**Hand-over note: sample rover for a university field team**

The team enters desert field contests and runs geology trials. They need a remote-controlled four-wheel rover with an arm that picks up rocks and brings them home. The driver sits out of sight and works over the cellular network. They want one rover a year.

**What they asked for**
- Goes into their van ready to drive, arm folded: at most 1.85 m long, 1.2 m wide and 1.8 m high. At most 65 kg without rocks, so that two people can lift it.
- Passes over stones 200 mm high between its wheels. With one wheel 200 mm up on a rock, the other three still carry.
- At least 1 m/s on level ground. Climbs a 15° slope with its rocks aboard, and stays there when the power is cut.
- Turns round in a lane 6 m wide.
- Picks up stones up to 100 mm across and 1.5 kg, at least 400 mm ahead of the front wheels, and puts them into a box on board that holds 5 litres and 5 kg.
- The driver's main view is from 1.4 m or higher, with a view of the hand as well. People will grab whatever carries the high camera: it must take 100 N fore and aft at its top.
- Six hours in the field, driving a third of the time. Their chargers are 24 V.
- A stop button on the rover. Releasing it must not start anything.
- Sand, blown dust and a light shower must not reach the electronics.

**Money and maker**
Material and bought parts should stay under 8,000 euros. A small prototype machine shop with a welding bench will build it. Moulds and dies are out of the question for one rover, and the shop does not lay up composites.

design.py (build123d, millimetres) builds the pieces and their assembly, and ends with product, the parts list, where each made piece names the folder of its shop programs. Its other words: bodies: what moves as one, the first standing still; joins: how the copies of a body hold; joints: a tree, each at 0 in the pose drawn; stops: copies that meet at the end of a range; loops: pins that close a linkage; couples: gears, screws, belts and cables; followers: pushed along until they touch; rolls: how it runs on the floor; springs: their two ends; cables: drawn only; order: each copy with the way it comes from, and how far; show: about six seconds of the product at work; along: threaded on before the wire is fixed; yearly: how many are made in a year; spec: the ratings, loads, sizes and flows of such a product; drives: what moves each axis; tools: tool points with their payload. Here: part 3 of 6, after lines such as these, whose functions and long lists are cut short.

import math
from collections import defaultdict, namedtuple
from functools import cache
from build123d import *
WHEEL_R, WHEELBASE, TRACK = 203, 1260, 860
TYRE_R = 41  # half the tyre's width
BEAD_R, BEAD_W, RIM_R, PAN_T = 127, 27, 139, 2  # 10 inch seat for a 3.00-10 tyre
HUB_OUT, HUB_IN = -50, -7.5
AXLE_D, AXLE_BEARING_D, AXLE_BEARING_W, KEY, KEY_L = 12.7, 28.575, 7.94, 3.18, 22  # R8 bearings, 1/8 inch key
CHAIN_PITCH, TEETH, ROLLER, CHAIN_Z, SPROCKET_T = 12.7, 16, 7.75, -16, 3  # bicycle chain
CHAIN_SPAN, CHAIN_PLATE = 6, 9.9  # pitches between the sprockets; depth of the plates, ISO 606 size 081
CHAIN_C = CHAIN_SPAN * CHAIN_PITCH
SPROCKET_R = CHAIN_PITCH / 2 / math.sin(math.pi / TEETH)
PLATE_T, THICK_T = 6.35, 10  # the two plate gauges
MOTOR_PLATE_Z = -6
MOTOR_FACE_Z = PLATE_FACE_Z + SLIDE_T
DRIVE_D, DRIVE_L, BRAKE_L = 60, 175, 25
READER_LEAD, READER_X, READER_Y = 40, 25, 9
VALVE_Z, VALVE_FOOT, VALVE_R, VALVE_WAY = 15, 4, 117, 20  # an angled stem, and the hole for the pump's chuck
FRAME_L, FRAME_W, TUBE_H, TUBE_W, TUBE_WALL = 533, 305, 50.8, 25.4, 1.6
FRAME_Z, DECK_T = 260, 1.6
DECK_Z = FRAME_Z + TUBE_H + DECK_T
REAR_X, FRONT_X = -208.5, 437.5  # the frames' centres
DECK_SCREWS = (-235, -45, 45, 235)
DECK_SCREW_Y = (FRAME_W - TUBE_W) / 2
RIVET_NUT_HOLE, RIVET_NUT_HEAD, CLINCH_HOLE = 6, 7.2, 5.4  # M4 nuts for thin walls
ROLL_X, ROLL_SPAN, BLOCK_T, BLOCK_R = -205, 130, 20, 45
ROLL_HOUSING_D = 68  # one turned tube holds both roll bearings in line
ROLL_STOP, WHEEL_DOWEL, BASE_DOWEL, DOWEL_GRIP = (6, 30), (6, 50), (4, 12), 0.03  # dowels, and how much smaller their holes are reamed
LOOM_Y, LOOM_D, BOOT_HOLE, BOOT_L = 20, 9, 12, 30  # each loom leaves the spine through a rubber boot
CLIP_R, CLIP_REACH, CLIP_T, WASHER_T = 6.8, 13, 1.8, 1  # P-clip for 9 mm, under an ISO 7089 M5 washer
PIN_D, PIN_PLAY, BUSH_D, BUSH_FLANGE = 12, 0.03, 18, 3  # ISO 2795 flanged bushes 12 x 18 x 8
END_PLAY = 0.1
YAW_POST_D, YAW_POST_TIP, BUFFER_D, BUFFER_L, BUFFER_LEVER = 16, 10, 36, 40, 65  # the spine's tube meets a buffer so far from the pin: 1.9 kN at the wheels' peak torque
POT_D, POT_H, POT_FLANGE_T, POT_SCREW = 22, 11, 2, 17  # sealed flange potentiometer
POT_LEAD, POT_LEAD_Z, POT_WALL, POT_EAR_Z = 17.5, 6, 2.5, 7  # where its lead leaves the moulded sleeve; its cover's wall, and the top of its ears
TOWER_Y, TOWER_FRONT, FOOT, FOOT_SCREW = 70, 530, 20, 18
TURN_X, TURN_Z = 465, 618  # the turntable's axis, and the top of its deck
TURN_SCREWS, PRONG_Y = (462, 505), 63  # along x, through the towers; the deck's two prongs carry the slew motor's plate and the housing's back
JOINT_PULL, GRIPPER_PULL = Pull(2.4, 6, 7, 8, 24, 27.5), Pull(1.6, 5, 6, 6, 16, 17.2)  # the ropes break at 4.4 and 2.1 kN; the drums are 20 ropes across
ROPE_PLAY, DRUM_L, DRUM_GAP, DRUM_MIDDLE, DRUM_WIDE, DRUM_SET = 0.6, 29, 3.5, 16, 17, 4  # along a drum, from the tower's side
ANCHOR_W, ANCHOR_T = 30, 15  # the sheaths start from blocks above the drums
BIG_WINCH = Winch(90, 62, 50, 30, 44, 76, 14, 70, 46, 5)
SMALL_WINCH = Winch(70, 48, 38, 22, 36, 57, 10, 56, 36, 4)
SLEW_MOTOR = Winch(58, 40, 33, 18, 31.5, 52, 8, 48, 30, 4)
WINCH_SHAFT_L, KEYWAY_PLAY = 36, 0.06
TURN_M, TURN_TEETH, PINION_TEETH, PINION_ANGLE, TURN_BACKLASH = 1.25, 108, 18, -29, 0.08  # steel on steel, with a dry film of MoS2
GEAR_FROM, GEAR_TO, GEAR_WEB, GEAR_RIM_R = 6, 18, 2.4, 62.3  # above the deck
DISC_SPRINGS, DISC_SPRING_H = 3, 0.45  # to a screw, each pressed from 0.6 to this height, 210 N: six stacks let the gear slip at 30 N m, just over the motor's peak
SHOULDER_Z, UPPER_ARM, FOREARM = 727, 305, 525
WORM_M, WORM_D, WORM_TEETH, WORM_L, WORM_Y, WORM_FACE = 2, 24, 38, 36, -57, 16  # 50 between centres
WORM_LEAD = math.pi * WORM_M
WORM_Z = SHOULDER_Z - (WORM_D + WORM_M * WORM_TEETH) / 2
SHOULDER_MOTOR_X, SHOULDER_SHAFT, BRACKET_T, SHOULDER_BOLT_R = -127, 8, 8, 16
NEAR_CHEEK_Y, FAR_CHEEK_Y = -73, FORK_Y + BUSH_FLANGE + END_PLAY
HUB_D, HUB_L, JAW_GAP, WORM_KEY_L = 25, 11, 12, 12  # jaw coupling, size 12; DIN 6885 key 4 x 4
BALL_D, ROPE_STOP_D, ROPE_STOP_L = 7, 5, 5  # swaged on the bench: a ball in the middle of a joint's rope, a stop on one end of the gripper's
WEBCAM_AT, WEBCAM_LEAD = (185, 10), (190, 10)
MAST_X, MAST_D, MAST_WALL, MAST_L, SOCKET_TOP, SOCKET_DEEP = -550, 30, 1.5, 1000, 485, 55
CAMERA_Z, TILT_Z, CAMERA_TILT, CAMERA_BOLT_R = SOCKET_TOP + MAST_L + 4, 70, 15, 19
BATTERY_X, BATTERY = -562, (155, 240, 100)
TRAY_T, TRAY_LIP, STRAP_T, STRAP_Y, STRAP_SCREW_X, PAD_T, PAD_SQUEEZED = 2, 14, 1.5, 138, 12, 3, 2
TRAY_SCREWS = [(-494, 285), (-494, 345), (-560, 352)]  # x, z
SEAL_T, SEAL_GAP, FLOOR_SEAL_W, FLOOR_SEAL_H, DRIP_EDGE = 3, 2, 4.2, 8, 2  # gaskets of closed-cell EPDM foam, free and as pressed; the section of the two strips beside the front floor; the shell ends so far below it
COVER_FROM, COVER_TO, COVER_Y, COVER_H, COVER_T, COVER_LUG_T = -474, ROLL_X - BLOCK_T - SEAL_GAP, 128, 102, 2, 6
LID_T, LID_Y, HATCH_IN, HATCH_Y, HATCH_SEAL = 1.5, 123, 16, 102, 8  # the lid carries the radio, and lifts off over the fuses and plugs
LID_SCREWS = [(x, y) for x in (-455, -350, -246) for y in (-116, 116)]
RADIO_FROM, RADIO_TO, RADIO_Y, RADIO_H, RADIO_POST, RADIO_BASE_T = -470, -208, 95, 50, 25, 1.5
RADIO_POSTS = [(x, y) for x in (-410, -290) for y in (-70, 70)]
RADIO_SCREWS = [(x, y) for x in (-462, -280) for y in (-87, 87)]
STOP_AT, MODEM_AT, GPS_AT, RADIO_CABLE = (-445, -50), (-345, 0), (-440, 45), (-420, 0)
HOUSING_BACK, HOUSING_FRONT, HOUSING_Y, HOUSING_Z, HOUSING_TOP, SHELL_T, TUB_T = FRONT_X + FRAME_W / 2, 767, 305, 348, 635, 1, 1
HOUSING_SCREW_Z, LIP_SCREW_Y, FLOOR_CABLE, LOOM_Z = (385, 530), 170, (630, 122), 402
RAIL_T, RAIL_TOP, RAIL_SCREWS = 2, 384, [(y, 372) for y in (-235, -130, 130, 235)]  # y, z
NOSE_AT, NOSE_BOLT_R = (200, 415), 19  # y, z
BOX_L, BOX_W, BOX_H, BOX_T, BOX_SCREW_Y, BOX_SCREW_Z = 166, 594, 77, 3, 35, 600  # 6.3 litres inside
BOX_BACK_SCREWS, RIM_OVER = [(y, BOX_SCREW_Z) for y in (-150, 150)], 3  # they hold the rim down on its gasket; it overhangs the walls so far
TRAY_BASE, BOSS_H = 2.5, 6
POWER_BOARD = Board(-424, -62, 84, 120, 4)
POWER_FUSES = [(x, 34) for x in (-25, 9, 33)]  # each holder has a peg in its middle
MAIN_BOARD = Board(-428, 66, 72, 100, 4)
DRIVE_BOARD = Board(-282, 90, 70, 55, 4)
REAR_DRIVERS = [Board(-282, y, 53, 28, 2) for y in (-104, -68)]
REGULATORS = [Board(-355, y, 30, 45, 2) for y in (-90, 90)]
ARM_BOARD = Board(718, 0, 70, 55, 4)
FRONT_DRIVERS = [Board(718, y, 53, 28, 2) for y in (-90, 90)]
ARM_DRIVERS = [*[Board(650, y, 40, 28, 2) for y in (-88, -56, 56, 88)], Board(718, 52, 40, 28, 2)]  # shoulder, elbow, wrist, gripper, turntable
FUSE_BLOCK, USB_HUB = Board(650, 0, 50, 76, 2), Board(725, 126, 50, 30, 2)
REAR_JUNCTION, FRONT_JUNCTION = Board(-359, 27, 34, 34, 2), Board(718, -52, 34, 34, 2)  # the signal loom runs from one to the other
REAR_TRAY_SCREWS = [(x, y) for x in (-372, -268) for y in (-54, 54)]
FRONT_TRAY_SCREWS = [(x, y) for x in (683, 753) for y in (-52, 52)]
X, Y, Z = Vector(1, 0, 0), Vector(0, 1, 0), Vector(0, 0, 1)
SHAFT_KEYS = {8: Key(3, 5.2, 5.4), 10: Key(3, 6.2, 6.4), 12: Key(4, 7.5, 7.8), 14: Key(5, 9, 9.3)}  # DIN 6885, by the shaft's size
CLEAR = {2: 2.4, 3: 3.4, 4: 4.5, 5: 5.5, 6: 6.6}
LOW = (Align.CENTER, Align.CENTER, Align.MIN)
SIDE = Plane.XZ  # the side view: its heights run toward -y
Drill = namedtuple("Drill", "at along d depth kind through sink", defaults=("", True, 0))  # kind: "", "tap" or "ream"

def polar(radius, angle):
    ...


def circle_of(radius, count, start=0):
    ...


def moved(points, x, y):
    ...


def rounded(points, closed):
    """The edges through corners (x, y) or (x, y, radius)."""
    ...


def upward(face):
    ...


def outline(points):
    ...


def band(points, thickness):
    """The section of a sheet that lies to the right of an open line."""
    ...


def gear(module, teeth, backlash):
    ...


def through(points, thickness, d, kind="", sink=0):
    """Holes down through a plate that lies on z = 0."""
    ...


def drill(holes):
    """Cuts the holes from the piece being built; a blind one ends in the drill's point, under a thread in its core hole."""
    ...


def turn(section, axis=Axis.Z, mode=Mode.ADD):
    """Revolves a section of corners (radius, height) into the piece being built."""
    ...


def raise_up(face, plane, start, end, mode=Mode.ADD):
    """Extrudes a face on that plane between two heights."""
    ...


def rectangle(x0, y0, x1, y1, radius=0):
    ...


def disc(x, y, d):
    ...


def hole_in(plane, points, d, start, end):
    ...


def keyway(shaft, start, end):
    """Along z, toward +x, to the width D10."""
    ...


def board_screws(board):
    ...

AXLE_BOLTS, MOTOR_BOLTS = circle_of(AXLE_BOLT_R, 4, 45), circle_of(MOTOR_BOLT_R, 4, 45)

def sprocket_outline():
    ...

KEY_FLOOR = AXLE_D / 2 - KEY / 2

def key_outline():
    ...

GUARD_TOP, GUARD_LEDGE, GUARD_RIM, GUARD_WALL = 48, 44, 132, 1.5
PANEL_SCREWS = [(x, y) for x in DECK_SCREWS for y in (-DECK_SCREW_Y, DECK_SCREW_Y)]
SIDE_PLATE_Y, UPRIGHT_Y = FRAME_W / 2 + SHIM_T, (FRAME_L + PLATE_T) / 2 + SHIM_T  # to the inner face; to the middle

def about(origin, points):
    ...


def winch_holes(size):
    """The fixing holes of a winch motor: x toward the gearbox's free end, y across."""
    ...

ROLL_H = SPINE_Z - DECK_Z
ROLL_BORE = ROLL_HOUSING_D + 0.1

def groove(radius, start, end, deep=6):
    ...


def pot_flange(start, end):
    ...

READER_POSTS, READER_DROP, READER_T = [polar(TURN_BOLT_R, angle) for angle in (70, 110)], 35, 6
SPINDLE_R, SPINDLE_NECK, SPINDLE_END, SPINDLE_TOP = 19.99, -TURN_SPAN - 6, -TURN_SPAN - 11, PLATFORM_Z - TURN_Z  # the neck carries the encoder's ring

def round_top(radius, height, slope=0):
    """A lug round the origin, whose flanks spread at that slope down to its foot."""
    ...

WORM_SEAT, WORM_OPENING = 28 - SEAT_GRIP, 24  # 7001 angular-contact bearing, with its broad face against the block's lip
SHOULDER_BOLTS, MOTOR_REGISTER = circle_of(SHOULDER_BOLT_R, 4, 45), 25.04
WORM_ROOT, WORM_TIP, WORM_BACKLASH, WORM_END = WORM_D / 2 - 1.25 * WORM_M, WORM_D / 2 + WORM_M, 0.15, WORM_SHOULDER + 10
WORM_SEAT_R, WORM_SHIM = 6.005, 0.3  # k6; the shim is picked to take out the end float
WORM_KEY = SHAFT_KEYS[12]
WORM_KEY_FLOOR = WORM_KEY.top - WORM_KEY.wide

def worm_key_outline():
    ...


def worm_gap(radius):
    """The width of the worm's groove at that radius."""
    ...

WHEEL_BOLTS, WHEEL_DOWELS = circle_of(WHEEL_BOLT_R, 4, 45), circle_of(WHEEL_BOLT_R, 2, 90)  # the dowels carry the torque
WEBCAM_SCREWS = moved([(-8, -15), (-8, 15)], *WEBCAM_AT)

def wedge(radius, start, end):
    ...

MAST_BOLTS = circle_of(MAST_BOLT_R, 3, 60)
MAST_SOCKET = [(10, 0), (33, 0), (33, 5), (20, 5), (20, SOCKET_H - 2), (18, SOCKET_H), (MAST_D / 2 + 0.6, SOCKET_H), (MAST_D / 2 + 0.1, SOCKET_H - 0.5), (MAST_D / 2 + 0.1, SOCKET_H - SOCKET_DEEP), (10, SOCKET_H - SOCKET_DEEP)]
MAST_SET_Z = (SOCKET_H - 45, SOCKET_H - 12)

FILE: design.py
MAST_SOCKET_HOLES = [*[Drill((x, y, 0), Z, CLEAR[5], 5) for x, y in MAST_BOLTS], *[Drill((-20, 0, z), X, 5, 6, "tap") for z in MAST_SET_Z]]


def make_mast_socket():
    with BuildPart() as socket:
        turn(MAST_SOCKET)
        drill(MAST_SOCKET_HOLES)
    return socket.part


def make_mast():
    with BuildPart() as mast:
        with BuildSketch():
            Circle(MAST_D / 2)
            Circle(MAST_D / 2 - MAST_WALL, mode=Mode.SUBTRACT)
        extrude(amount=MAST_L + SOCKET_DEEP)
    return mast.part


CAP_R = MAST_D / 2 - MAST_WALL - 0.1
MAST_CAP = [(8, -19), (9, -20), (CAP_R - 0.5, -20), (CAP_R, -19.5), (CAP_R, 0), (23, 0), (23, 3.5), (22.5, 4), (9, 4), (8, 3)]
CAMERA_BOLTS = circle_of(CAMERA_BOLT_R, 3, 60)
MAST_CAP_HOLES = through(CAMERA_BOLTS, 4, CLEAR[3])


def make_mast_cap():
    with BuildPart() as cap:
        turn(MAST_CAP)
        drill(MAST_CAP_HOLES)
    return cap.part


TRAY_Z = FRAME_Z + 2
BATTERY_Z, STRAP_H = TRAY_Z + TRAY_T, BATTERY[2] + PAD_SQUEEZED
STRAP_SCREWS = [(x, y) for x in (-STRAP_SCREW_X, STRAP_SCREW_X) for y in (-STRAP_Y, STRAP_Y)]


def make_battery_tray():  # its origin lies under the battery
    half, lip, high = SIDE_PLATE_Y - TRAY_T, BATTERY[0] / 2 + 2.5, 362 - BATTERY_Z
    with BuildPart() as tray:
        raise_up(band([(-half, high), (-half, 0, 2), (half, 0, 2), (half, high)], TRAY_T), Plane.YZ, 2 - lip, lip - 2)
        raise_up(band([(-lip, TRAY_LIP), (-lip, 0, 2), (lip, 0, 2), (lip, TRAY_LIP)], TRAY_T), SIDE, -BATTERY[1] / 2, BATTERY[1] / 2)
        hole_in(SIDE, about((BATTERY_X, BATTERY_Z), TRAY_SCREWS), CLEAR[5], -FRAME_W, FRAME_W)
        hole_in(Plane.XY, STRAP_SCREWS, CLEAR[4], -TRAY_T, 0)
        for y in (-60, 60):
            raise_up(rectangle(-55, y - 45, 55, y + 45, 12), Plane.XY, -TRAY_T, 0, Mode.SUBTRACT)
    return tray.part


def make_battery_strap():
    half, high = BATTERY[1] / 2 + 2, STRAP_H
    with BuildPart() as strap:
        raise_up(band([(STRAP_Y + 8, 0), (half, 0, 3), (half, high, 1.5), (-half, high, 1.5), (-half, 0, 3), (-STRAP_Y - 8, 0)], STRAP_T), Plane.YZ, -20, 20)
        hole_in(Plane.XY, STRAP_SCREWS, CLEAR[4], 0, STRAP_T)
    return strap.part


# ---- Rear housings: their origins lie in the middle of the cover
COVER_X, COVER_HALF = (COVER_FROM + COVER_TO) / 2, (COVER_TO - COVER_FROM) / 2
COVER_SCREWS = [(REAR_X + x, y) for x, y in PANEL_SCREWS if x < 0]
SIDE_CONNECTOR, BACK_GROMMET_Z, SWITCH_AT, GROMMET_HOLE, CONNECTOR_HOLE = (-388, 362), 373, (-335, 345), 25, 20.2
INSERT_D, INSERT_L = 5, 6  # heat-set insert M4


def cover_plan(inset, radius):
    return rectangle(inset - COVER_HALF, inset - COVER_Y, COVER_HALF - inset, COVER_Y - inset, radius)


def hatch_plan(outset):
    return rectangle(HATCH_IN - COVER_HALF - outset, -HATCH_Y - outset, COVER_HALF - HATCH_IN + outset, HATCH_Y + outset, 4 + outset)


def make_electronics_cover():  # closed at its corners; its walls press a gasket until its four lugs stand on the deck
    lugs, inserts, ledge = moved(COVER_SCREWS, -COVER_X, 0), moved(LID_SCREWS, -COVER_X, 0), COVER_H - SEAL_GAP
    with BuildPart() as cover:
        raise_up(cover_plan(0, 4), Plane.XY, SEAL_GAP, COVER_H)
        fillet(cover.edges().group_by(Axis.Z)[-1], 3)
        raise_up(cover_plan(COVER_T, 4 - COVER_T), Plane.XY, 0, COVER_H - COVER_T, Mode.SUBTRACT)
        raise_up(hatch_plan(HATCH_SEAL + 2.5), Plane.XY, ledge - 2.5, COVER_H)
        for x, y in inserts:
            raise_up(disc(x, y, 2 * INSERT_D), Plane.XY, COVER_H - INSERT_L - 3, COVER_H)
        raise_up(hatch_plan(HATCH_SEAL), Plane.XY, ledge, COVER_H, Mode.SUBTRACT)  # the rebate for the lid's gasket
        raise_up(hatch_plan(0), Plane.XY, ledge - 3, COVER_H, Mode.SUBTRACT)
        for x, y in lugs:
            section = [(COVER_Y - 1, SEAL_T), (COVER_Y + 4, SEAL_T), (COVER_Y + 4, 0), (abs(y) + 8, 0), (abs(y) + 8, COVER_LUG_T, 2), (COVER_Y + 6, COVER_LUG_T), (COVER_Y - 1, 3 * COVER_LUG_T)]
            raise_up(outline([(math.copysign(p[0], y), *p[1:]) for p in section]), Plane.YZ, x - 10, x + 10)
        raise_up(round_top(ROLL_HOUSING_D / 2 + 1.5, ROLL_H).moved(Pos(0, ROLL_H)), Plane.YZ, COVER_HALF - COVER_T, COVER_HALF, Mode.SUBTRACT)  # straddles the spine; the front roll block closes it
        hole_in(Plane.YZ, [(0, BACK_GROMMET_Z - DECK_Z)], GROMMET_HOLE, -COVER_HALF, COVER_T - COVER_HALF)
        hole_in(SIDE, about((COVER_X, DECK_Z), [SIDE_CONNECTOR]), CONNECTOR_HOLE, -COVER_Y, COVER_Y)
        hole_in(SIDE, about((COVER_X, DECK_Z), [SWITCH_AT]), 16.2, 0, COVER_Y)
        hole_in(Plane.XY, inserts, INSERT_D, COVER_H - INSERT_L - 1, COVER_H)
        hole_in(Plane.XY, lugs, CLEAR[4], 0, COVER_LUG_T)
    return cover.part


def gasket(outside, inside):
    with BuildPart() as seal:
        with BuildSketch():
            add(outside)
            add(inside, mode=Mode.SUBTRACT)
        extrude(amount=SEAL_T)
    return seal.part


def make_deck_gasket():
    return gasket(rectangle(-COVER_HALF - 1, -COVER_Y - 3, COVER_HALF + SEAL_GAP, COVER_Y + 3, 4), cover_plan(3.8, 2))


def make_spine_gasket():  # between the cover and the front roll block
    return gasket(round_top(BLOCK_R, ROLL_H - SEAL_T), round_top(ROLL_BORE / 2, ROLL_H))


def make_lid_gasket():
    return gasket(hatch_plan(HATCH_SEAL - 1), hatch_plan(1))


def make_cover_lid():  # its upturned ends keep it flat on the gasket
    end = COVER_HALF - 4
    with BuildPart() as lid:
        raise_up(band([(-end, 11), (-end, LID_T, 2), (end, LID_T, 2), (end, 11)], LID_T), SIDE, -LID_Y, LID_Y)
        for points, d in (([*RADIO_POSTS, *LID_SCREWS], CLEAR[4]), ([RADIO_CABLE], GROMMET_HOLE)):
            hole_in(Plane.XY, moved(points, -COVER_X, 0), d, 0, LID_T)
    return lid.part


RADIO_FOOT = -272
MODEM_SCREWS, GPS_SCREWS = moved([(-35, -25), (35, 25), (-35, 25), (35, -25)], *MODEM_AT), moved([(0, -14), (0, 14)], *GPS_AT)


def make_radio_base():
    with BuildPart() as base:
        with BuildSketch(Plane.XY.shift_origin((-COVER_X, 0, 0))):
            add(rectangle(RADIO_FROM, -RADIO_Y, RADIO_FOOT, RADIO_Y, 2))
            for points, d in ((RADIO_POSTS, CLEAR[4]), ([*RADIO_SCREWS, *MODEM_SCREWS, *GPS_SCREWS], CLEAR[3]), ([RADIO_CABLE], GROMMET_HOLE)):
                with Locations(*points):
                    Circle(d / 2, mode=Mode.SUBTRACT)
        extrude(amount=RADIO_BASE_T)
    return base.part


def make_radio_housing():
    high, wall = RADIO_H - RADIO_BASE_T, 1.8
    with BuildPart() as housing:
        raise_up(outline(moved([(RADIO_FROM, 0), (RADIO_FOOT, 0), (RADIO_TO, high - 10, 4), (RADIO_TO, high, 4), (RADIO_FROM, high, 4)], -COVER_X, 0)), SIDE, -RADIO_Y, RADIO_Y)
        room = [(RADIO_FROM + wall, 0), (RADIO_FOOT - 2 * wall, 0), (RADIO_TO - wall, high - 9), (RADIO_TO - wall, high - wall, 2), (RADIO_FROM + wall, high - wall, 2)]
        raise_up(outline(moved(room, -COVER_X, 0)), SIDE, wall - RADIO_Y, RADIO_Y - wall, Mode.SUBTRACT)
        for x, y in moved(RADIO_SCREWS, -COVER_X, 0):
            raise_up(rectangle(x - 4, y - 7, x + 4, y + 7, 3), Plane.XY, 0, high - 1)
        hole_in(Plane.XY, moved(RADIO_SCREWS, -COVER_X, 0), 2.3, 0, 11)
        hole_in(Plane.XY, moved([STOP_AT], -COVER_X, 0), 22.3, high - 5, high)
    return housing.part


def board_tray(shape, ribs, boards, screws, origin):
    with BuildPart() as tray:
        plan = outline(about(origin, shape))
        raise_up(plan, Plane.XY, 0, TRAY_BASE + 4)
        raise_up(Face(plan.outer_wire().offset_2d(-2)), Plane.XY, TRAY_BASE, TRAY_BASE + 4, Mode.SUBTRACT)  # leaves a stiffening rim
        for start, end in ribs:
            (x0, y0), (x1, y1) = about(origin, [start, end])
            raise_up(rectangle(x0 - 1, y0 - 1, x1 + 1, y1 + 1), Plane.XY, 0, TRAY_BASE + 4)
        for board in boards:
            x, y = about(origin, [board[:2]])[0]
            if board.long > 45 and board.wide > 25:
                raise_up(rectangle(x - board.long / 2 + 10, y - board.wide / 2 + 6, x + board.long / 2 - 10, y + board.wide / 2 - 6, 4), Plane.XY, 0, TRAY_BASE, Mode.SUBTRACT)
            with Locations(*moved(board_screws(board), x, y)):
                Cylinder(3.5, TRAY_BASE + BOSS_H, align=LOW)
                Cylinder(2.3 / 2, TRAY_BASE + BOSS_H, align=LOW, mode=Mode.SUBTRACT)
        hole_in(Plane.XY, about(origin, screws), CLEAR[3], 0, TRAY_BASE)
    return tray.part


def make_rear_tray():
    shape = [(-470, -124, 4), (-243, -124, 4), (-243, -47, 4), (-338, -47, 4), (-338, 47, 4), (-243, 47, 4), (-243, 124, 4), (-470, 124, 4)]
    ribs = [((-380, -122), (-380, 122)), ((-468, 7), (-340, 7)), ((-326, -122), (-326, -49)), ((-326, 49), (-326, 122))]
    return board_tray(shape, ribs, [POWER_BOARD, MAIN_BOARD, DRIVE_BOARD, *REAR_DRIVERS, *REGULATORS, REAR_JUNCTION], REAR_TRAY_SCREWS, (COVER_X, 0))

def make_power_board():
    with BuildPart() as board:
        with BuildSketch():
            RectangleRounded(POWER_BOARD.long, POWER_BOARD.wide, 2)
            with Locations(*board_screws(POWER_BOARD)):
                Circle(3.2 / 2, mode=Mode.SUBTRACT)
            with Locations(*POWER_FUSES):
                Circle(2.4 / 2, mode=Mode.SUBTRACT)
        extrude(amount=1.6)
    return board.part


# ---- Front housing: its origin lies at the foot of its back wall
HOUSING_L, HOUSING_H = HOUSING_FRONT - HOUSING_BACK, HOUSING_TOP - SEAL_GAP - HOUSING_Z
HOUSING_SCREW_X, LIP_SCREW_Z = 14, 12
BACK_SCREWS = [(y, TURN_Z - THICK_T / 2) for y in (-PRONG_Y, PRONG_Y)]
RAIL_FEET = [(FRONT_X + DECK_SCREW_Y, y) for y in DECK_SCREWS]
LOOM_GROMMET_Y, LOOM_LANE = 32, TOWER_Y - ANCHOR_W - CLIP_R
FLOOR_CONNECTORS = [(FLOOR_CABLE[0], side * FLOOR_CABLE[1]) for side in (-1, 1)]
NOSE_BOLTS = circle_of(NOSE_BOLT_R, 3, 90)


def make_front_tray():
    shape = [(622, -104, 4), (762, -104, 4), (762, 146, 4), (694, 146, 4), (694, 104, 4), (622, 104, 4)]
    return board_tray(shape, [((677, -102), (677, 102)), *[((677, y), (760, y)) for y in (-72, 72)], ((696, 108), (760, 108))], [ARM_BOARD, *FRONT_DRIVERS, *ARM_DRIVERS, FUSE_BLOCK, FRONT_JUNCTION, USB_HUB], FRONT_TRAY_SCREWS, (HOUSING_BACK, 0))


def make_housing_rail():  # its origin lies on the deck's front edge
    with BuildPart() as rail:
        raise_up(band([(-24, RAIL_T), (-RAIL_T, RAIL_T, 2), (-RAIL_T, RAIL_TOP - DECK_Z)], RAIL_T), SIDE, -250, 250)
        hole_in(Plane.XY, moved(RAIL_FEET, -HOUSING_BACK, 0), CLEAR[4], 0, RAIL_T)
        hole_in(Plane.YZ, about((0, DECK_Z), RAIL_SCREWS), CLEAR[4], -RAIL_T, 0)
    return rail.part


def make_housing_tub():
    side, front = HOUSING_Y - SHELL_T, HOUSING_L - SHELL_T
    half = side - TUB_T - 2
    with BuildPart() as tub:
        raise_up(band([(TUB_T, HOUSING_H), (TUB_T, TUB_T, 2), (front - TUB_T, TUB_T, 2), (front - TUB_T, 20)], TUB_T), SIDE, -half, half)
        raise_up(band([(24, side - TUB_T), (TUB_T, side - TUB_T, 2), (TUB_T, TUB_T - side, 2), (24, TUB_T - side)], TUB_T), Plane.XY, 5, HOUSING_H)
        hole_in(Plane.YZ, about((0, HOUSING_Z), [*BACK_SCREWS, *RAIL_SCREWS, *BOX_BACK_SCREWS]), CLEAR[4], 0, TUB_T)
        hole_in(Plane.YZ, [(k * LOOM_GROMMET_Y, LOOM_Z - HOUSING_Z) for k in (-1, 0, 1)], GROMMET_HOLE, 0, TUB_T)
        hole_in(Plane.YZ, [(y, LIP_SCREW_Z) for y in (-LIP_SCREW_Y, LIP_SCREW_Y)], CLINCH_HOLE, front - TUB_T, front)
        hole_in(SIDE, [(HOUSING_SCREW_X, z - HOUSING_Z) for z in HOUSING_SCREW_Z], CLINCH_HOLE, -side, side)
        for points, d in ((FRONT_TRAY_SCREWS, CLEAR[3]), (FLOOR_CONNECTORS, CONNECTOR_HOLE)):
            hole_in(Plane.XY, moved(points, -HOUSING_BACK, 0), d, 0, TUB_T)
    return tub.part


def make_floor_seal():  # glued in the shell; the floor's edge presses it to 3, from the back wall into the front corner
    front = HOUSING_L - SHELL_T
    with BuildPart() as seal:
        with BuildSketch():
            add(outline([(0, 0), (0, -FLOOR_SEAL_W), (front, -FLOOR_SEAL_W), (front, 0, 3)]))
        extrude(amount=FLOOR_SEAL_H)
    return seal.part


def make_housing_shell():
    side, front = HOUSING_Y - SHELL_T, HOUSING_L - SHELL_T
    with BuildPart() as shell:
        raise_up(band([(0, -side), (front, -side, 3), (front, side, 3), (0, side)], SHELL_T), Plane.XY, -DRIP_EDGE, HOUSING_H)
        hole_in(SIDE, [(HOUSING_SCREW_X, z - HOUSING_Z) for z in HOUSING_SCREW_Z], CLEAR[4], -HOUSING_Y, HOUSING_Y)
        nose_at = about((0, HOUSING_Z), [NOSE_AT])
        screws = [(side * y, z) for side in (-1, 1) for y, z in ((LIP_SCREW_Y, LIP_SCREW_Z), (BOX_SCREW_Y, BOX_SCREW_Z - HOUSING_Z))]
        for points, d in ((screws, CLEAR[4]), (nose_at, 12), (moved(NOSE_BOLTS, *nose_at[0]), CLEAR[3])):
            hole_in(Plane.YZ, points, d, front, HOUSING_L)
    return shell.part


BOX_X, BOX_Z = HOUSING_FRONT - SHELL_T - BOX_L / 2, HOUSING_TOP - BOX_H
BOX_WALL_H, LINING_T = BOX_H - BOX_T, 6


def box_panel(long, high, thickness=BOX_T, holes=()):
    with BuildPart() as sheet:
        with BuildSketch():
            Rectangle(long, high)
            if holes:
                with Locations(*holes):
                    Circle(CLEAR[4] / 2, mode=Mode.SUBTRACT)
        extrude(amount=thickness)
    return sheet.part


def make_box_floor():
    return box_panel(BOX_L, BOX_W)


def make_box_side():
    return box_panel(BOX_L, BOX_WALL_H)


def make_box_back():
    return box_panel(BOX_W - 2 * BOX_T, BOX_WALL_H, holes=moved(BOX_BACK_SCREWS, 0, BOX_WALL_H / 2 - HOUSING_TOP))


def make_box_front():
    return box_panel(BOX_W - 2 * BOX_T, BOX_WALL_H, holes=[(y, BOX_SCREW_Z - HOUSING_TOP + BOX_WALL_H / 2) for y in (-BOX_SCREW_Y, BOX_SCREW_Y)])


def make_box_lining():
    return box_panel(BOX_L - 2 * BOX_T - 1, BOX_W - 2 * BOX_T - 1, LINING_T)


def make_strap_pad():
    return box_panel(36, BATTERY[1] - 20, PAD_T)


def rim_plan():
    return rectangle(HOUSING_BACK - RIM_OVER - BOX_X, -HOUSING_Y - RIM_OVER, HOUSING_FRONT + RIM_OVER - BOX_X, HOUSING_Y + RIM_OVER, 4)


def make_rim_gasket():
    return gasket(rim_plan(), rectangle(-BOX_L / 2, -BOX_W / 2, BOX_L / 2, BOX_W / 2))


def make_box_rim():
    with BuildPart() as rim:
        with BuildSketch():
            add(rim_plan())
            RectangleRounded(BOX_L - 2 * BOX_T - 6, BOX_W - 2 * BOX_T, 4, mode=Mode.SUBTRACT)
        extrude(amount=BOX_T)
    return rim.part


REST_T, REST_OUT, REST_DOWN, REST_UP, REST_HALF = 4, 60, 32, 14, 43


def make_arm_rest():  # for travel the arm folds back, and the scoops shut on its blade, under the bead
    blade = [(-REST_OUT - 1.5, -REST_DOWN, 5), (-REST_OUT - 1.5, REST_UP), (1.5 - REST_OUT, REST_UP), (1.5 - REST_OUT, REST_T - REST_DOWN, 2)]
    with BuildPart() as rest:
        raise_up(outline([(0, 9), (0, -REST_DOWN, 6), *blade, (-REST_T, REST_T - REST_DOWN, 2), (-REST_T, 9, 2)]), SIDE, -REST_HALF, REST_HALF)
        raise_up(disc(-REST_OUT, REST_UP, 8), SIDE, -REST_HALF, REST_HALF)
        hole_in(Plane.YZ, [(-BOX_SCREW_Y, 0), (BOX_SCREW_Y, 0)], CLEAR[4], -REST_T, 0)
    return rest.part


# ---- Bought parts
def ring(bore, outside, start, end):
    with BuildPart() as part:
        turn([(bore / 2, start), (outside / 2, start), (outside / 2, end), (bore / 2, end)])
    return part.part


def hexagon(flats):
    return outline(circle_of(flats / math.sqrt(3), 6))


def screw(head, d, length, key, top):
    """A screw with that head's section on top of its shank, and a hexagon socket."""
    with BuildPart() as part:
        turn([(0, -length), (0.38 * d, -length), (d / 2, 0.12 * d - length), *head, (0, top)])
        raise_up(hexagon(key), Plane.XY, top - 0.32 * d, top, Mode.SUBTRACT)
    return part.part


@cache
def make_cap_screw(d, length):
    head = {2: 3.8, 3: 5.5, 4: 7, 5: 8.5, 6: 10}[d] / 2
    return screw([(d / 2, 0), (head, 0), (head, 0.9 * d), (head - 0.1 * d, d)], d, length, {2: 1.5, 3: 2.5, 4: 3, 5: 4, 6: 5}[d], d)


@cache
def make_button_screw(d, length):
    head, high = {3: 5.7, 4: 7.6, 5: 9.5, 6: 10.5}[d] / 2, 0.55 * d
    return screw([(d / 2, 0), (head, 0), (head, 0.15 * high), (0.76 * head, 0.72 * high), (0.42 * head, high)], d, length, {3: 2, 4: 2.5, 5: 3, 6: 4}[d], high)


@cache
def make_countersunk_screw(d, length):
    return screw([(d / 2, -0.62 * d), (1.12 * d, 0)], d, length, {4: 2.5, 5: 3}[d], 0)


@cache
def make_set_screw(d, length):
    return screw([(d / 2, 0)], d, length, d / 2, 0)


@cache
def make_tapping_screw(d, length):
    head, high = 0.95 * d, 0.83 * d
    with BuildPart() as part:
        turn([(0, -length), (0.1 * d, -length), (d / 2, 0.8 * d - length), (d / 2, 0), (head, 0), (head, 0.55 * high), (0.65 * head, high), (0, high)])
        for angle in (0, 90):
            raise_up(rectangle(-0.45 * d, -0.1 * d, 0.45 * d, 0.1 * d), Plane.XY.rotated((0, 0, angle)), high / 2, high, Mode.SUBTRACT)
    return part.part


@cache
def make_lock_nut(d):
    flats, high, top = {3: (5.5, 2.4, 4), 4: (7, 3.2, 5), 5: (8, 4.7, 6.2), 6: (10, 5.2, 7)}[d]
    with BuildPart() as nut:
        raise_up(hexagon(flats), Plane.XY, 0, high)
        turn([(0, high), (0.47 * flats, high), (0.4 * flats, top), (0, top)])
        Cylinder(d / 2, top, align=LOW, mode=Mode.SUBTRACT)
    return nut.part


def panel_nut(d, flats, high):
    with BuildPart() as nut:
        raise_up(hexagon(flats), Plane.XY, 0, high)
        Cylinder(d / 2, high, align=LOW, mode=Mode.SUBTRACT)
    return nut.part


def make_axle_washer():
    return ring(5.3, 15, 0, 1.2)


def make_plain_washer():
    return ring(5.3, 10, 0, WASHER_T)


def make_sleeve_washer():
    return ring(6.4, 12, 0, 1.6)


def make_housing_spacer():
    return ring(4.3, 10, 0, BOX_X - BOX_L / 2 - HOUSING_BACK - TUB_T)


def make_standoff():
    return panel_nut(4, 7, RADIO_POST)


def dowel(d, length):
    with BuildPart() as pin:
        turn([(0, 0), (0.43 * d, 0), (d / 2, 0.15 * d), (d / 2, length - 0.1 * d), (0.43 * d, length), (0, length)])
    return pin.part


def make_roll_stop():
    return dowel(*ROLL_STOP)


def make_base_dowel():
    return dowel(*BASE_DOWEL)


def make_yaw_buffer():
    return ring(YAW_POST_D + 0.1, BUFFER_D, -BUFFER_L / 2, BUFFER_L / 2)


def make_loom_boot():  # its collar lies under z = 0
    bore, shank = LOOM_D / 2 + 0.05, BOOT_HOLE / 2 - 0.03
    with BuildPart() as boot:
        turn([(bore, -2), (6.9, -2), (6.9, 0), (shank, 0), (shank, 16), (bore + 0.6, BOOT_L), (bore, BOOT_L)])
    return boot.part


def make_loom_clip():  # its origin lies under its screw, and the loom runs along x; band and lining are drawn as one
    with BuildPart() as clip:
        raise_up(rectangle(-6, -CLIP_REACH, 6, 6), Plane.XY, 0, CLIP_T)
        raise_up(disc(-CLIP_REACH, CLIP_R, 2 * CLIP_R), Plane.YZ, -6, 6)
        hole_in(Plane.YZ, [(-CLIP_REACH, CLIP_R)], LOOM_D, -6, 6)
        hole_in(Plane.XY, [(0, 0)], 5.3, 0, CLIP_T)
    return clip.part


def make_wheel_dowel():
    return dowel(*WHEEL_DOWEL)


RIVET_NUT_NECK, RIVET_NUT_END = 2.8, 7.3  # its thread lies between these depths


def make_rivet_nut():  # as set, without the collar that folds up behind the wall
    body, head = RIVET_NUT_HOLE / 2, RIVET_NUT_HEAD / 2
    with BuildPart() as nut:
        turn([(2.35, 0), (head, 0), (body, body - head), (body, 0.4 - RIVET_NUT_END), (body - 0.4, -RIVET_NUT_END), (2, -RIVET_NUT_END), (2, -RIVET_NUT_NECK), (2.35, -RIVET_NUT_NECK)])
    return nut.part


def make_clinch_nut():
    with BuildPart() as nut:
        turn([(2, -0.9), (CLINCH_HOLE / 2, -0.9), (CLINCH_HOLE / 2, 0), (3.95, 0), (3.95, 2), (2, 2)])
    return nut.part


def make_threaded_insert():
    return ring(4, INSERT_D, -INSERT_L, 0)


def make_rope_ball():  # as swaged, with the rope's strands pressed solid inside it
    with BuildPart() as ball:
        Sphere(BALL_D / 2)
    return ball.part


def make_rope_stop():
    return ring(GRIPPER_PULL.rope + 0.1, ROPE_STOP_D, 0, ROPE_STOP_L)


def make_axle_key():
    with BuildPart() as key:
        raise_up(key_outline(), Plane.YZ, KEY_FLOOR, KEY_FLOOR + KEY)
    return key.part


def circlip(bore, wide, thick):
    with BuildPart() as clip:
        with BuildSketch():
            with Locations((-0.8, 0)):
                Circle(bore / 2 + wide - 0.8)
            add(rectangle(bore / 2 - 2, -8, bore / 2 + wide + 1.5, 8, 2))
            Circle(bore / 2, mode=Mode.SUBTRACT)
            add(rectangle(0, -3, bore, 3), mode=Mode.SUBTRACT)
            with Locations((bore / 2 + 3, -5.5), (bore / 2 + 3, 5.5)):
                Circle(1.25, mode=Mode.SUBTRACT)
        extrude(amount=thick)
    return clip.part


def make_spine_circlip():
    return circlip(47, 5.1, 2)


def make_spindle_circlip():
    return circlip(37.5, 4.4, 1.75)


BEARINGS = {"Wheel": (AXLE_D, AXLE_BEARING_D, AXLE_BEARING_W), "Roll": (50, 65, 7), "Turntable": (40, 52, 7), "Worm": (12, 28, 8)}


@cache
def make_inner_ring(use):
    bore, outside, wide = BEARINGS[use]
    return ring(bore, bore + 0.32 * (outside - bore), 0, wide)


@cache
def make_outer_ring(use):
    bore, outside, wide = BEARINGS[use]
    seal, rim = (bore + 0.32 * (outside - bore)) / 2 + 0.05, (outside - 0.3 * (outside - bore)) / 2
    with BuildPart() as outer:
        turn([(seal, 0.3), (rim, 0.3), (rim, 0), (outside / 2, 0, 0.3), (outside / 2, wide, 0.3), (rim, wide), (rim, wide - 0.3), (seal, wide - 0.3)])
    return outer.part


def make_bush():
    outside = BUSH_D / 2 + 0.02  # s7, for a hole of H7
    with BuildPart() as bush:
        turn([(PIN_D / 2, -5), (outside - 0.4, -5), (outside, -4.6), (outside, 0), (12, 0), (12, BUSH_FLANGE), (PIN_D / 2, BUSH_FLANGE)])
    return bush.part


def make_tyre():
    crown, heel = WHEEL_R - TYRE_R, RIM_R + 0.5
    shoulder = Vector(crown, 0) + Vector(polar(TYRE_R, 113))
    with BuildPart() as tyre:
        with BuildSketch(Plane.XZ):
            bead = rounded([(shoulder.X, -shoulder.Y), (heel, -BEAD_W - 4), (heel, -BEAD_W), (BEAD_R, -BEAD_W, 3.2), (BEAD_R, BEAD_W, 3.2), (heel, BEAD_W), (heel, BEAD_W + 4), (shoulder.X, shoulder.Y)], False)
            add(upward(Face(Wire([*bead, Edge.make_three_point_arc(shoulder, (WHEEL_R, 0), (shoulder.X, -shoulder.Y))]))))
            with Locations((crown + 3, 0)):
                Circle(32, mode=Mode.SUBTRACT)
        revolve(axis=Axis.Z)
        hole_in(Plane.YZ, [(0, VALVE_Z)], 8.1, -BEAD_R - VALVE_FOOT, 1 - BEAD_R)
    return tyre.part


def make_tyre_valve():  # its z points to the axle, and its mouth, under a cap, to the rover's middle
    bend = BEAD_R - VALVE_R
    with BuildPart() as valve:
        turn([(0, -VALVE_FOOT), (4, -VALVE_FOOT), (4, 2.2), (6, 2.2), (6, 4), (4, 4), (4, bend + 4.5, 2), (0, bend + 4.5)])
        raise_up(disc(0, bend, 7.6), Plane.YZ, 0, 14)
        raise_up(disc(0, bend, 9.4), Plane.YZ, 13, 24)
    return valve.part


def make_valve_plug():  # the guard's outer face lies on z = 0
    neck = VALVE_WAY / 2
    with BuildPart() as bung:
        turn([(0, 0), (8, 0), (8, -3.5), (neck, -3.5), (neck + 1, -2), (neck + 1, -GUARD_WALL), (neck, -GUARD_WALL), (neck, 0), (neck + 2, 0), (neck + 2, 1.5, 1), (0, 1.5)])
    return bung.part


def gearmotor_case(d, gear_l, long, boss, shaft, bolts, screw_d):
    with BuildPart() as case:
        turn([(shaft / 2 + 0.05, 2.5), (boss / 2, 2.5), (boss / 2, 0), (d / 2, 0), (d / 2, -gear_l), (d / 2 - 0.6, -gear_l), (d / 2 - 0.6, -gear_l - 1), (d / 2 - 0.1, -gear_l - 1), (d / 2 - 0.1, 3 - long, 2), (8, 3 - long), (8, -long), (0, -long), (0, -20), (shaft / 2 + 0.05, -20)])
        drill([Drill((x, y, 0), -Z, screw_d, 9) for x, y in bolts])
    return case.part


def keyed_shaft(d, start, end, key_l):
    key = SHAFT_KEYS[d]
    with BuildPart() as shaft:
        turn([(0, start), (d / 2, start), (d / 2, end - 0.5), (d / 2 - 0.5, end), (0, end)])
        raise_up(rectangle(key.top - key.wide, -key.wide / 2, key.top, key.wide / 2), Plane.XY, end - 1.5 - key_l, end - 1.5)
    return shaft.part


def make_drive_motor():  # the spring-applied brake sits under the end cover
    with BuildPart() as motor:
        add(gearmotor_case(DRIVE_D, 55, DRIVE_L, 26, 12, MOTOR_BOLTS, 5))
        turn(groove(DRIVE_D / 2 - 0.6, BRAKE_L - DRIVE_L, BRAKE_L - DRIVE_L + 1), mode=Mode.SUBTRACT)
    return motor.part


MOTOR_SPROCKET_Z = MOTOR_FACE_Z - CHAIN_Z


def make_drive_shaft():
    return keyed_shaft(12, -19.9, 31.5, 18)


def make_motor_sprocket():
    with BuildPart() as sprocket:
        raise_up(sprocket_outline(), Plane.XY, -SPROCKET_T / 2, SPROCKET_T / 2)
        raise_up(disc(0, 0, 27), Plane.XY, -6, 10.5)
        Cylinder(6, 30, mode=Mode.SUBTRACT)
        keyway(12, -15, 15)
        drill([Drill((13.5, 0, 6.5), -X, 4, 6)])
    return sprocket.part


def make_chain():
    turns = [90 - k * 360 / TEETH for k in range(1, TEETH // 2)]
    pins = [(k * CHAIN_PITCH, side * SPROCKET_R) for k in range(CHAIN_SPAN + 1) for side in (-1, 1)]
    pins += [*moved([polar(SPROCKET_R, a) for a in turns], CHAIN_C, 0), *[polar(SPROCKET_R, a + 180) for a in turns]]
    with BuildPart() as chain:
        with BuildSketch(mode=Mode.PRIVATE) as plates:
            with Locations((CHAIN_C / 2, 0)):
                SlotCenterToCenter(CHAIN_C, 2 * SPROCKET_R + 5)
                SlotCenterToCenter(CHAIN_C, 2 * SPROCKET_R - 6, mode=Mode.SUBTRACT)
            with Locations(*pins):
                Circle(CHAIN_PLATE / 2)
        for side in (-1, 1):
            raise_up(plates.face(), Plane.XY, side * 1.7, side * 4.3)
        with Locations(*pins):
            Cylinder(ROLLER / 2, 3.4)
    return chain.part


def make_encoder_ring():
    return ring(34.06, 38, HUB_IN - 4, HUB_IN)


def make_encoder_reader():
    with BuildPart() as reader:
        raise_up(rectangle(19.5, -13, 30, 13, 1.5), Plane.XY, MOTOR_PLATE_Z - 4.6, MOTOR_PLATE_Z)
        drill([Drill((READER_X, y, MOTOR_PLATE_Z), -Z, 3, 4.6) for y in (-READER_Y, READER_Y)])
    return reader.part


WHEEL_PITCH_R, WORM_CENTRES, HOB_R = WORM_M * WORM_TEETH / 2, SHOULDER_Z - WORM_Z, WORM_TIP + 0.25 * WORM_M
WHEEL_TIP, WHEEL_BOSS = WHEEL_PITCH_R + 1.5 * WORM_M, WORM_Y - NEAR_CHEEK_Y - BUSH_FLANGE - END_PLAY


def wheel_flank(radius, z, side):
    """A point of the flank that a hob of the worm's size generates, at that height over the wheel's middle."""
    angles = []
    for swing in (k / 200 for k in range(-100, 101)):
        depth = WORM_CENTRES - radius * math.cos(swing)
        if (hob := math.hypot(depth, z)) <= HOB_R:
            half = (WORM_LEAD + WORM_BACKLASH - worm_gap(hob)) / 2 + 0.05
            angles.append(swing + (WORM_M / 2 * math.atan2(z, depth) - radius * math.sin(swing) + side * half) / WHEEL_PITCH_R)
    return polar(radius, math.degrees(side * max(side * angle for angle in angles)))


def wheel_gap(z):
    root, tip = WORM_CENTRES - math.sqrt(HOB_R**2 - z**2) + 0.1, WHEEL_TIP + 0.3
    low, high = [[wheel_flank(r, z, side) for r in (root, (root + tip) / 2, tip)] for side in (-1, 1)]
    return Pos(0, 0, z) * Wire([Edge.make_three_point_arc(*low), Edge.make_line(low[2], high[2]), Edge.make_three_point_arc(*high[::-1]), Edge.make_line(high[0], low[0])])


def make_worm_wheel():  # throated, so that it bears on the worm along a line
    half = WORM_FACE / 2
    web = [(WHEEL_TIP, half), (32, half), (31, 3), (23, 3), (22, half)]
    gap = Solid.make_loft([wheel_gap(k * (half + 0.4) / 2) for k in range(-2, 3)])
    with BuildPart() as wheel:
        turn([(PIN_D / 2, -half), *[(r, -z) for r, z in web[::-1]], *web, (10, half), (10, WHEEL_BOSS), (PIN_D / 2, WHEEL_BOSS)])
        Torus(WORM_CENTRES, WORM_D / 2 - WORM_M, mode=Mode.SUBTRACT)
        with PolarLocations(0, WORM_TEETH, 180 / WORM_TEETH):
            add(gap, mode=Mode.SUBTRACT, clean=False)
        drill([Drill((x, y, half), -Z, d, WORM_FACE) for points, d in ((WHEEL_BOLTS, CLEAR[5]), (WHEEL_DOWELS, WHEEL_DOWEL[0])) for x, y in points])
    return wheel.part


def make_worm_key():
    with BuildPart() as key:
        raise_up(worm_key_outline(), Plane.XY, WORM_KEY_FLOOR, WORM_KEY.top)
    return key.part


JAW_BORE, HUB_SET = 13, (0, HUB_D / 2, HUB_L / 2)


def coupling_hub(bore, jaw):
    """Its keyway points to +x, and its two jaws stand at that angle."""
    with BuildPart() as hub:
        for angle in (jaw, jaw + 180):
            raise_up(wedge(HUB_D / 2, angle - 22.5, angle + 22.5), Plane.XY, HUB_L, HUB_L + JAW_GAP - 1)
        raise_up(disc(0, 0, HUB_D), Plane.XY, 0, HUB_L)
        hole_in(Plane.XY, [(0, 0)], JAW_BORE, HUB_L, HUB_L + JAW_GAP)
        hole_in(Plane.XY, [(0, 0)], bore, 0, HUB_L)
        keyway(bore, 0, HUB_L)
        drill([Drill(HUB_SET, -Y, 4, HUB_D / 2)])
    return hub.part


def make_motor_hub():
    return coupling_hub(SHOULDER_SHAFT, 0)


def make_worm_hub():
    return coupling_hub(12, 90)


def make_coupling_spider():
    with BuildPart() as spider:
        raise_up(disc(0, 0, JAW_BORE - 0.4), Plane.XY, 0, JAW_GAP)
        for angle in range(45, 360, 90):
            raise_up(wedge(HUB_D / 2, angle - 22.5, angle + 22.5), Plane.XY, 1, JAW_GAP - 1)
    return spider.part


def make_worm_shim():
    return ring(12.1, 18, 0, WORM_SHIM)


def make_worm_cap():  # keeps sand and fingers from the worm's free end
    outside = WORM_OPENING / 2 + 0.1
    with BuildPart() as cap:
        turn([(0, 0), (outside, 0), (outside, -6), (outside - 0.6, -7), (outside - 1.8, -7), (outside - 1.8, -1.5), (0, -1.5)])
    return cap.part


def make_shoulder_motor():
    return gearmotor_case(42, 50, 120, 25, SHOULDER_SHAFT, SHOULDER_BOLTS, 4)


def make_shoulder_motor_shaft():
    return keyed_shaft(SHOULDER_SHAFT, -19.9, 22, 14)


def winch_case(size):
    back = size.end - size.long
    with BuildPart() as case:
        raise_up(rectangle(back, -size.wide / 2, size.end, size.wide / 2, 3), Plane.XY, -size.high, 0)
        raise_up(disc(0, 0, size.shaft + 6), Plane.XY, 0, 1)
        raise_up(disc(0, -size.high / 2, size.can), Plane.YZ, back - size.can_l, back)
        raise_up(disc(0, -size.high / 2, 0.4 * size.can), Plane.YZ, back - size.can_l - 2.4, back)
        raise_up(disc(0, 0, size.shaft + 0.1), Plane.XY, -25, 1, Mode.SUBTRACT)
        drill([Drill((x, y, 0), -Z, size.screw, 8) for x, y in winch_holes(size)])
    return case.part


def make_joint_winch():
    return winch_case(BIG_WINCH)


def make_joint_winch_shaft():
    return keyed_shaft(BIG_WINCH.shaft, -24.9, WINCH_SHAFT_L, 25)


def make_gripper_winch():
    return winch_case(SMALL_WINCH)


def make_gripper_winch_shaft():
    return keyed_shaft(SMALL_WINCH.shaft, -24.9, WINCH_SHAFT_L, 25)


FERRULE_SET_Z, CLAMP_HEAD_R = 13.5, 7


def adjuster(pull, head):  # with its lock nut
    bore, shank, seat = (pull.rope + ROPE_PLAY) / 2, pull.thread / 2, pull.ferrule / 2
    turn([(bore, -11), (shank, -11), (shank, 0), (shank + 2.5, 0), (shank + 2.5, 3), (shank, 3), (shank, 7), (head, 7), (head, 17), (seat, 17), (seat, 10), (bore, 10)])


def make_barrel_adjuster():
    with BuildPart() as barrel:
        adjuster(JOINT_PULL, JOINT_PULL.ferrule / 2 + 2)
    return barrel.part


def make_gripper_adjuster():  # a set screw holds the ferrule when the rope is slack
    with BuildPart() as barrel:
        adjuster(GRIPPER_PULL, CLAMP_HEAD_R)
        drill([Drill((0, -CLAMP_HEAD_R, FERRULE_SET_Z), Y, 3, CLAMP_HEAD_R)])
    return barrel.part


def make_slew_motor():
    return winch_case(SLEW_MOTOR)


PINION_FROM, PINION_TO, SLEW_FLAT = GEAR_FROM - 0.5, GEAR_TO + 0.5, 3  # from the motor's face; the flat, from its axis


def flatted(d, flat):
    return disc(0, 0, d) - rectangle(flat, -d, d, d)


def make_slew_motor_shaft():
    with BuildPart() as shaft:
        raise_up(disc(0, 0, SLEW_MOTOR.shaft), Plane.XY, -24.9, PINION_FROM)
        raise_up(flatted(SLEW_MOTOR.shaft, SLEW_FLAT), Plane.XY, PINION_FROM, PINION_TO - 0.5)
    return shaft.part


def make_slew_pinion():
    with BuildPart() as pinion:
        raise_up(gear(TURN_M, PINION_TEETH, TURN_BACKLASH), Plane.XY, PINION_FROM, PINION_TO)
        raise_up(flatted(SLEW_MOTOR.shaft + 0.04, SLEW_FLAT + 0.02), Plane.XY, 0, PINION_TO, Mode.SUBTRACT)
    return pinion.part


def make_disc_spring():  # as pressed
    with BuildPart() as spring:
        turn([(4, 0), (4, 0.4), (2.1, DISC_SPRING_H), (2.1, DISC_SPRING_H - 0.4)])
    return spring.part


def make_slew_encoder_ring():
    return ring(34.06, 38, SPINDLE_NECK - 4, SPINDLE_NECK)


def make_slew_reader():
    with BuildPart() as reader:
        raise_up(rectangle(-17, 19.5, 17, 39, 2), Plane.XY, SPINDLE_NECK - READER_T, SPINDLE_NECK)
        hole_in(Plane.XY, READER_POSTS, CLEAR[3], SPINDLE_NECK - READER_T, SPINDLE_NECK)
    return reader.part


def make_reader_spacer():
    return ring(3.2, 6, 0, READER_DROP)


def make_potentiometer():  # its flange lies on z = 0, and its lead leaves toward +y
    with BuildPart() as body:
        pot_flange(0, POT_FLANGE_T)
        turn([(0, 0), (POT_D / 2, 0), (POT_D / 2, POT_H, 0.8), (0, POT_H)])
        raise_up(disc(0, POT_LEAD_Z, 5), SIDE, -POT_LEAD, 0)
        turn([(0, 0), (7, 0), (7, 0.8), (3.06, 0.8), (3.06, 6), (0, 6)], mode=Mode.SUBTRACT)
        hole_in(Plane.XY, circle_of(POT_SCREW, 2), CLEAR[3], 0, POT_FLANGE_T)
    return body.part


def make_potentiometer_shaft():
    with BuildPart() as shaft:
        turn([(0, -7.5), (2.5, -7.5), (3.013, -7), (3.013, 5.9), (0, 5.9)])  # over its splines
        raise_up(rectangle(-0.5, -4, 0.5, 4), Plane.XY, -7.5, -1.5, Mode.SUBTRACT)
    return shaft.part


def make_limit_switch():  # its plunger points to -y
    with BuildPart() as switch:
        raise_up(rectangle(-10, -5, 10, 5), Plane.XY, 0, 6.4)
        raise_up(rectangle(0.95, -5, 4.05, -1.95), Plane.XY, 1.95, 4.45, Mode.SUBTRACT)
        for x in (-8, 0, 8):
            raise_up(rectangle(x - 0.25, 4, x + 0.25, 8.5), Plane.XY, 1.8, 4.6)
        hole_in(Plane.XY, [(-4.75, 2), (4.75, 2)], 2.4, 0, 6.4)
    return switch.part


def make_switch_plunger():
    with BuildPart() as plunger:
        raise_up(rectangle(1, -6.45, 4, -2.8, 1), Plane.XY, 2, 4.4)
    return plunger.part


def make_webcam():
    with BuildPart() as webcam:
        raise_up(rectangle(-22, -10, 20, 10, 3), Plane.XY, 0, 20)
        raise_up(rectangle(-13, -19, -3, 19, 3), Plane.XY, 0, 2)
        raise_up(disc(0, 10, 14), Plane.YZ, 19, 26)
        hole_in(Plane.YZ, [(0, 10)], 9, 25, 26)
        hole_in(Plane.XY, about(WEBCAM_AT, WEBCAM_SCREWS), CLEAR[3], 0, 2)
    return webcam.part


def make_camera_base():
    with BuildPart() as base:
        turn([(0, 0), (23, 0), (23, 20, 4), (5.05, 20), (5.05, 8), (0, 8)])
        drill([Drill((x, y, 0), Z, 3, 7) for x, y in CAMERA_BOLTS])
    return base.part


def make_camera_yoke():
    with BuildPart() as yoke:
        turn([(0, 8.1), (5, 8.1), (5, 20.2), (19, 20.2), (19, 24), (0, 24)])
        raise_up(rectangle(-10, -26, 10, 26), Plane.XY, 20.2, 24)
        for side in (-1, 1):
            raise_up(round_top(10, TILT_Z - 21).moved(Pos(0, TILT_Z)), SIDE, side * 21.2, side * 26)
        hole_in(SIDE, [(0, TILT_Z)], 8.1, -26, 26)
    return yoke.part


def make_camera_head():
    with BuildPart() as head:
        raise_up(rectangle(-21, -21, 21, 21, 7), Plane.YZ, -48, 30)
        raise_up(disc(0, 0, 8), SIDE, -26, 26)
    return head.part


def make_camera_lens():
    with BuildPart() as lens:
        turn([(0, 30), (18, 30), (19, 40), (16, 40), (15, 37), (0, 38)], Axis.X)
    return lens.part


def make_nose_camera():
    with BuildPart() as camera:
        turn([(0, 0), (25, 0), (25, 14), (22, 16), (22, 46, 21.9), (0, 46)])
        drill([Drill((x, y, 0), Z, 3, 7) for x, y in NOSE_BOLTS])
    return camera.part


def make_battery():
    with BuildPart() as battery:
        raise_up(rectangle(-BATTERY[0] / 2, -BATTERY[1] / 2, BATTERY[0] / 2, BATTERY[1] / 2, 6), Plane.XY, 0, BATTERY[2])
        raise_up(rectangle(34, -8, 58, 8, 2), Plane.XY, BATTERY[2], BATTERY[2] + 12)  # its keyed power socket
    return battery.part


def circuit(board, parts):
    """A bought board with its larger parts, each (x, y, length, width, height)."""
    with BuildPart() as module:
        raise_up(rectangle(-board.long / 2, -board.wide / 2, board.long / 2, board.wide / 2, 1.5), Plane.XY, 0, 1.6)
        for x, y, long, wide, high in parts:
            with Locations((x, y, 1.6)):
                Box(long, wide, high, align=LOW)
        hole_in(Plane.XY, board_screws(board), 3.2, 0, 1.6)
    return module.part


def make_main_controller():
    return circuit(MAIN_BOARD, [*[(-8 + 4 * k, 0, 1.5, 36, 14) for k in range(7)], (4, 0, 28, 36, 3), (26, -22, 20, 16, 13), (27, 0, 18, 14, 15), (27, 20, 18, 14, 15), (0, -44, 40, 6, 8), (-30, 0, 8, 20, 10)])


def make_drive_controller():
    return circuit(DRIVE_BOARD, [(0, 0, 14, 14, 1.5), (0, -22, 46, 6, 8), (0, 22, 46, 6, 8), (-30, 0, 8, 20, 10), (30, 0, 8, 12, 6)])


def make_arm_controller():
    return circuit(ARM_BOARD, [(0, 0, 16, 16, 1.5), (0, -22, 46, 6, 8), (0, 22, 46, 6, 8), (-30, 0, 8, 30, 10), (30, 0, 8, 12, 6)])


def make_wheel_driver():
    return circuit(REAR_DRIVERS[0], [(-21, 4, 9, 19, 10), (-4, 0, 16, 22, 2.5), (10, 4, 8, 8, 11), (22, -5, 5, 14, 8)])


def make_arm_driver():
    return circuit(ARM_DRIVERS[0], [(-15, 4, 8, 19, 10), (0, 0, 12, 20, 2.5), (15, -5, 5, 14, 8)])


def make_regulator():
    return circuit(REGULATORS[0], [(0, 0, 13, 13, 8), (4, -17, 14, 8, 10), (-4, 17, 14, 8, 10)])


def make_camera_hub():
    return circuit(USB_HUB, [*[(x, 6, 9, 8, 8) for x in (-16, -5, 6)], *[(x, -6, 9, 8, 8) for x in (-6, 5, 16)]])


def make_fuse_block():
    return circuit(FUSE_BLOCK, [(0, 0, 40, 60, 12), *[(0, y, 11, 4, 22) for y in range(-24, 25, 8)]])


def make_junction_board():
    return circuit(REAR_JUNCTION, [(0, 0, 32, 18, 10), (0, 0, 18, 32, 10)])

def sealed_module(long, wide, high, screws, sockets):
    with BuildPart() as module:
        raise_up(rectangle(-long / 2, -wide / 2, long / 2, wide / 2, 4), Plane.XY, 0, high)
        for y in sockets:
            raise_up(rectangle(y - 6, high / 2 - 4, y + 6, high / 2 + 4), Plane.YZ, -long / 2, 6 - long / 2, Mode.SUBTRACT)
        drill([Drill((x, y, 0), Z, 3, 6) for x, y in screws])
    return module.part


def make_modem():
    return sealed_module(100, 72, 26, about(MODEM_AT, MODEM_SCREWS), (-10, 10))


GPS_HOLES = [(y, x) for x, y in about(GPS_AT, GPS_SCREWS)]  # it stands turned by a quarter


def make_positioning_receiver():
    return sealed_module(44, 44, 20, GPS_HOLES, (-12,))


def make_stop_button():
    with BuildPart() as button:
        turn([(0, -38), (9.5, -38), (9.5, -13), (11, -13), (11, 0), (14.75, 0), (14.75, 8), (9, 8), (9, 13), (20, 15), (20, 25, 7), (0, 27)])
    return button.part


def make_stop_button_nut():
    return panel_nut(22, 27, 5)


def make_main_switch():
    with BuildPart() as switch:
        turn([(0, -26), (7, -26), (7, -14), (8, -14), (8, 0), (12, 0), (12, 4), (9, 5), (9, 14, 2), (0, 14)])
    return switch.part


def make_main_switch_nut():
    return panel_nut(16, 19, 3)


CONNECTOR_LANES, CONNECTOR_IN, CONNECTOR_OUT = (1.8, -3.2), 8, 38  # of a motor's and an encoder's lead; how far socket and plug stand from the panel's face


def make_wheel_socket():  # the panel lies under z = 0
    with BuildPart() as socket:
        turn([(0, -CONNECTOR_IN), (9.3, -CONNECTOR_IN), (10, 0.7 - CONNECTOR_IN), (10, 0), (12.4, 0), (12.4, 2), (9, 2), (9, 10), (7, 10), (6.5, 9.5), (6.5, 3), (0, 3)])
        raise_up(rectangle(5.5, -1, 7, 1), Plane.XY, 3, 9)  # its key
    return socket.part


def make_wheel_plug():
    with BuildPart() as plug:
        turn([(0, 3.2), (6.4, 3.2), (6.4, 10), (9, 10), (9, 3), (11.5, 3), (11.5, 15), (9.5, 16), (9.5, 28), (10.5, 28), (10.5, CONNECTOR_OUT, 4), (0, CONNECTOR_OUT)])
        raise_up(rectangle(5.4, -1.1, 7, 1.1), Plane.XY, 3, 9.5, Mode.SUBTRACT)
        for x, d in zip(CONNECTOR_LANES, (6.1, 3.1)):  # its insert grips both leads
            hole_in(Plane.XY, [(x, 0)], d, CONNECTOR_OUT - 10, CONNECTOR_OUT)
    return plug.part


def make_socket_nut():
    return panel_nut(20, 26, 6)


def make_lead_sleeve():
    with BuildPart() as guard:
        turn([(2, -9), (2.97, -9), (2.97, 0), (4.5, 0), (4.5, 1), (2, 1)])
    return guard.part


# Each lead has a hole of its own in its grommet, given as (place, diameter)
ARM_LEADS = {"webcam": 4, "shoulder motor": 4, "switch": 2.5, "gripper sensor": 2.5, "yaw sensor": 2.5, "elbow sensor": 2.5, "shoulder sensor": 2.5, "slew motor": 4, "slew reader": 2.5}
ARM_WAYS = {name: (point, d) for (name, d), point in zip(ARM_LEADS.items(), circle_of(7.5, len(ARM_LEADS), 90))} | {"wrist sensor": ((0, 0), 2.5)}
POWER_WAYS = {"loom": ((LOOM_GROMMET_Y - LOOM_LANE, 0), LOOM_D), "elbow": ((7.5, 0), 4)}
SIGNAL_WAYS = {"loom": ((LOOM_LANE - LOOM_GROMMET_Y, 0), LOOM_D), "wrist": ((-7, 2.8), 4), "gripper": ((-7, -2.8), 4)}
BATTERY_WAYS = {"battery": ((0, -3), 8), "mast": ((-3.5, 5), 5), "mast video": ((3.5, 5), 3.5)}
RADIO_WAYS = {"stop": ((-4, -4), 4), "supply": ((4, -4), 3), "network": ((4, 4), 5), "receiver": ((-4, 4), 3)}
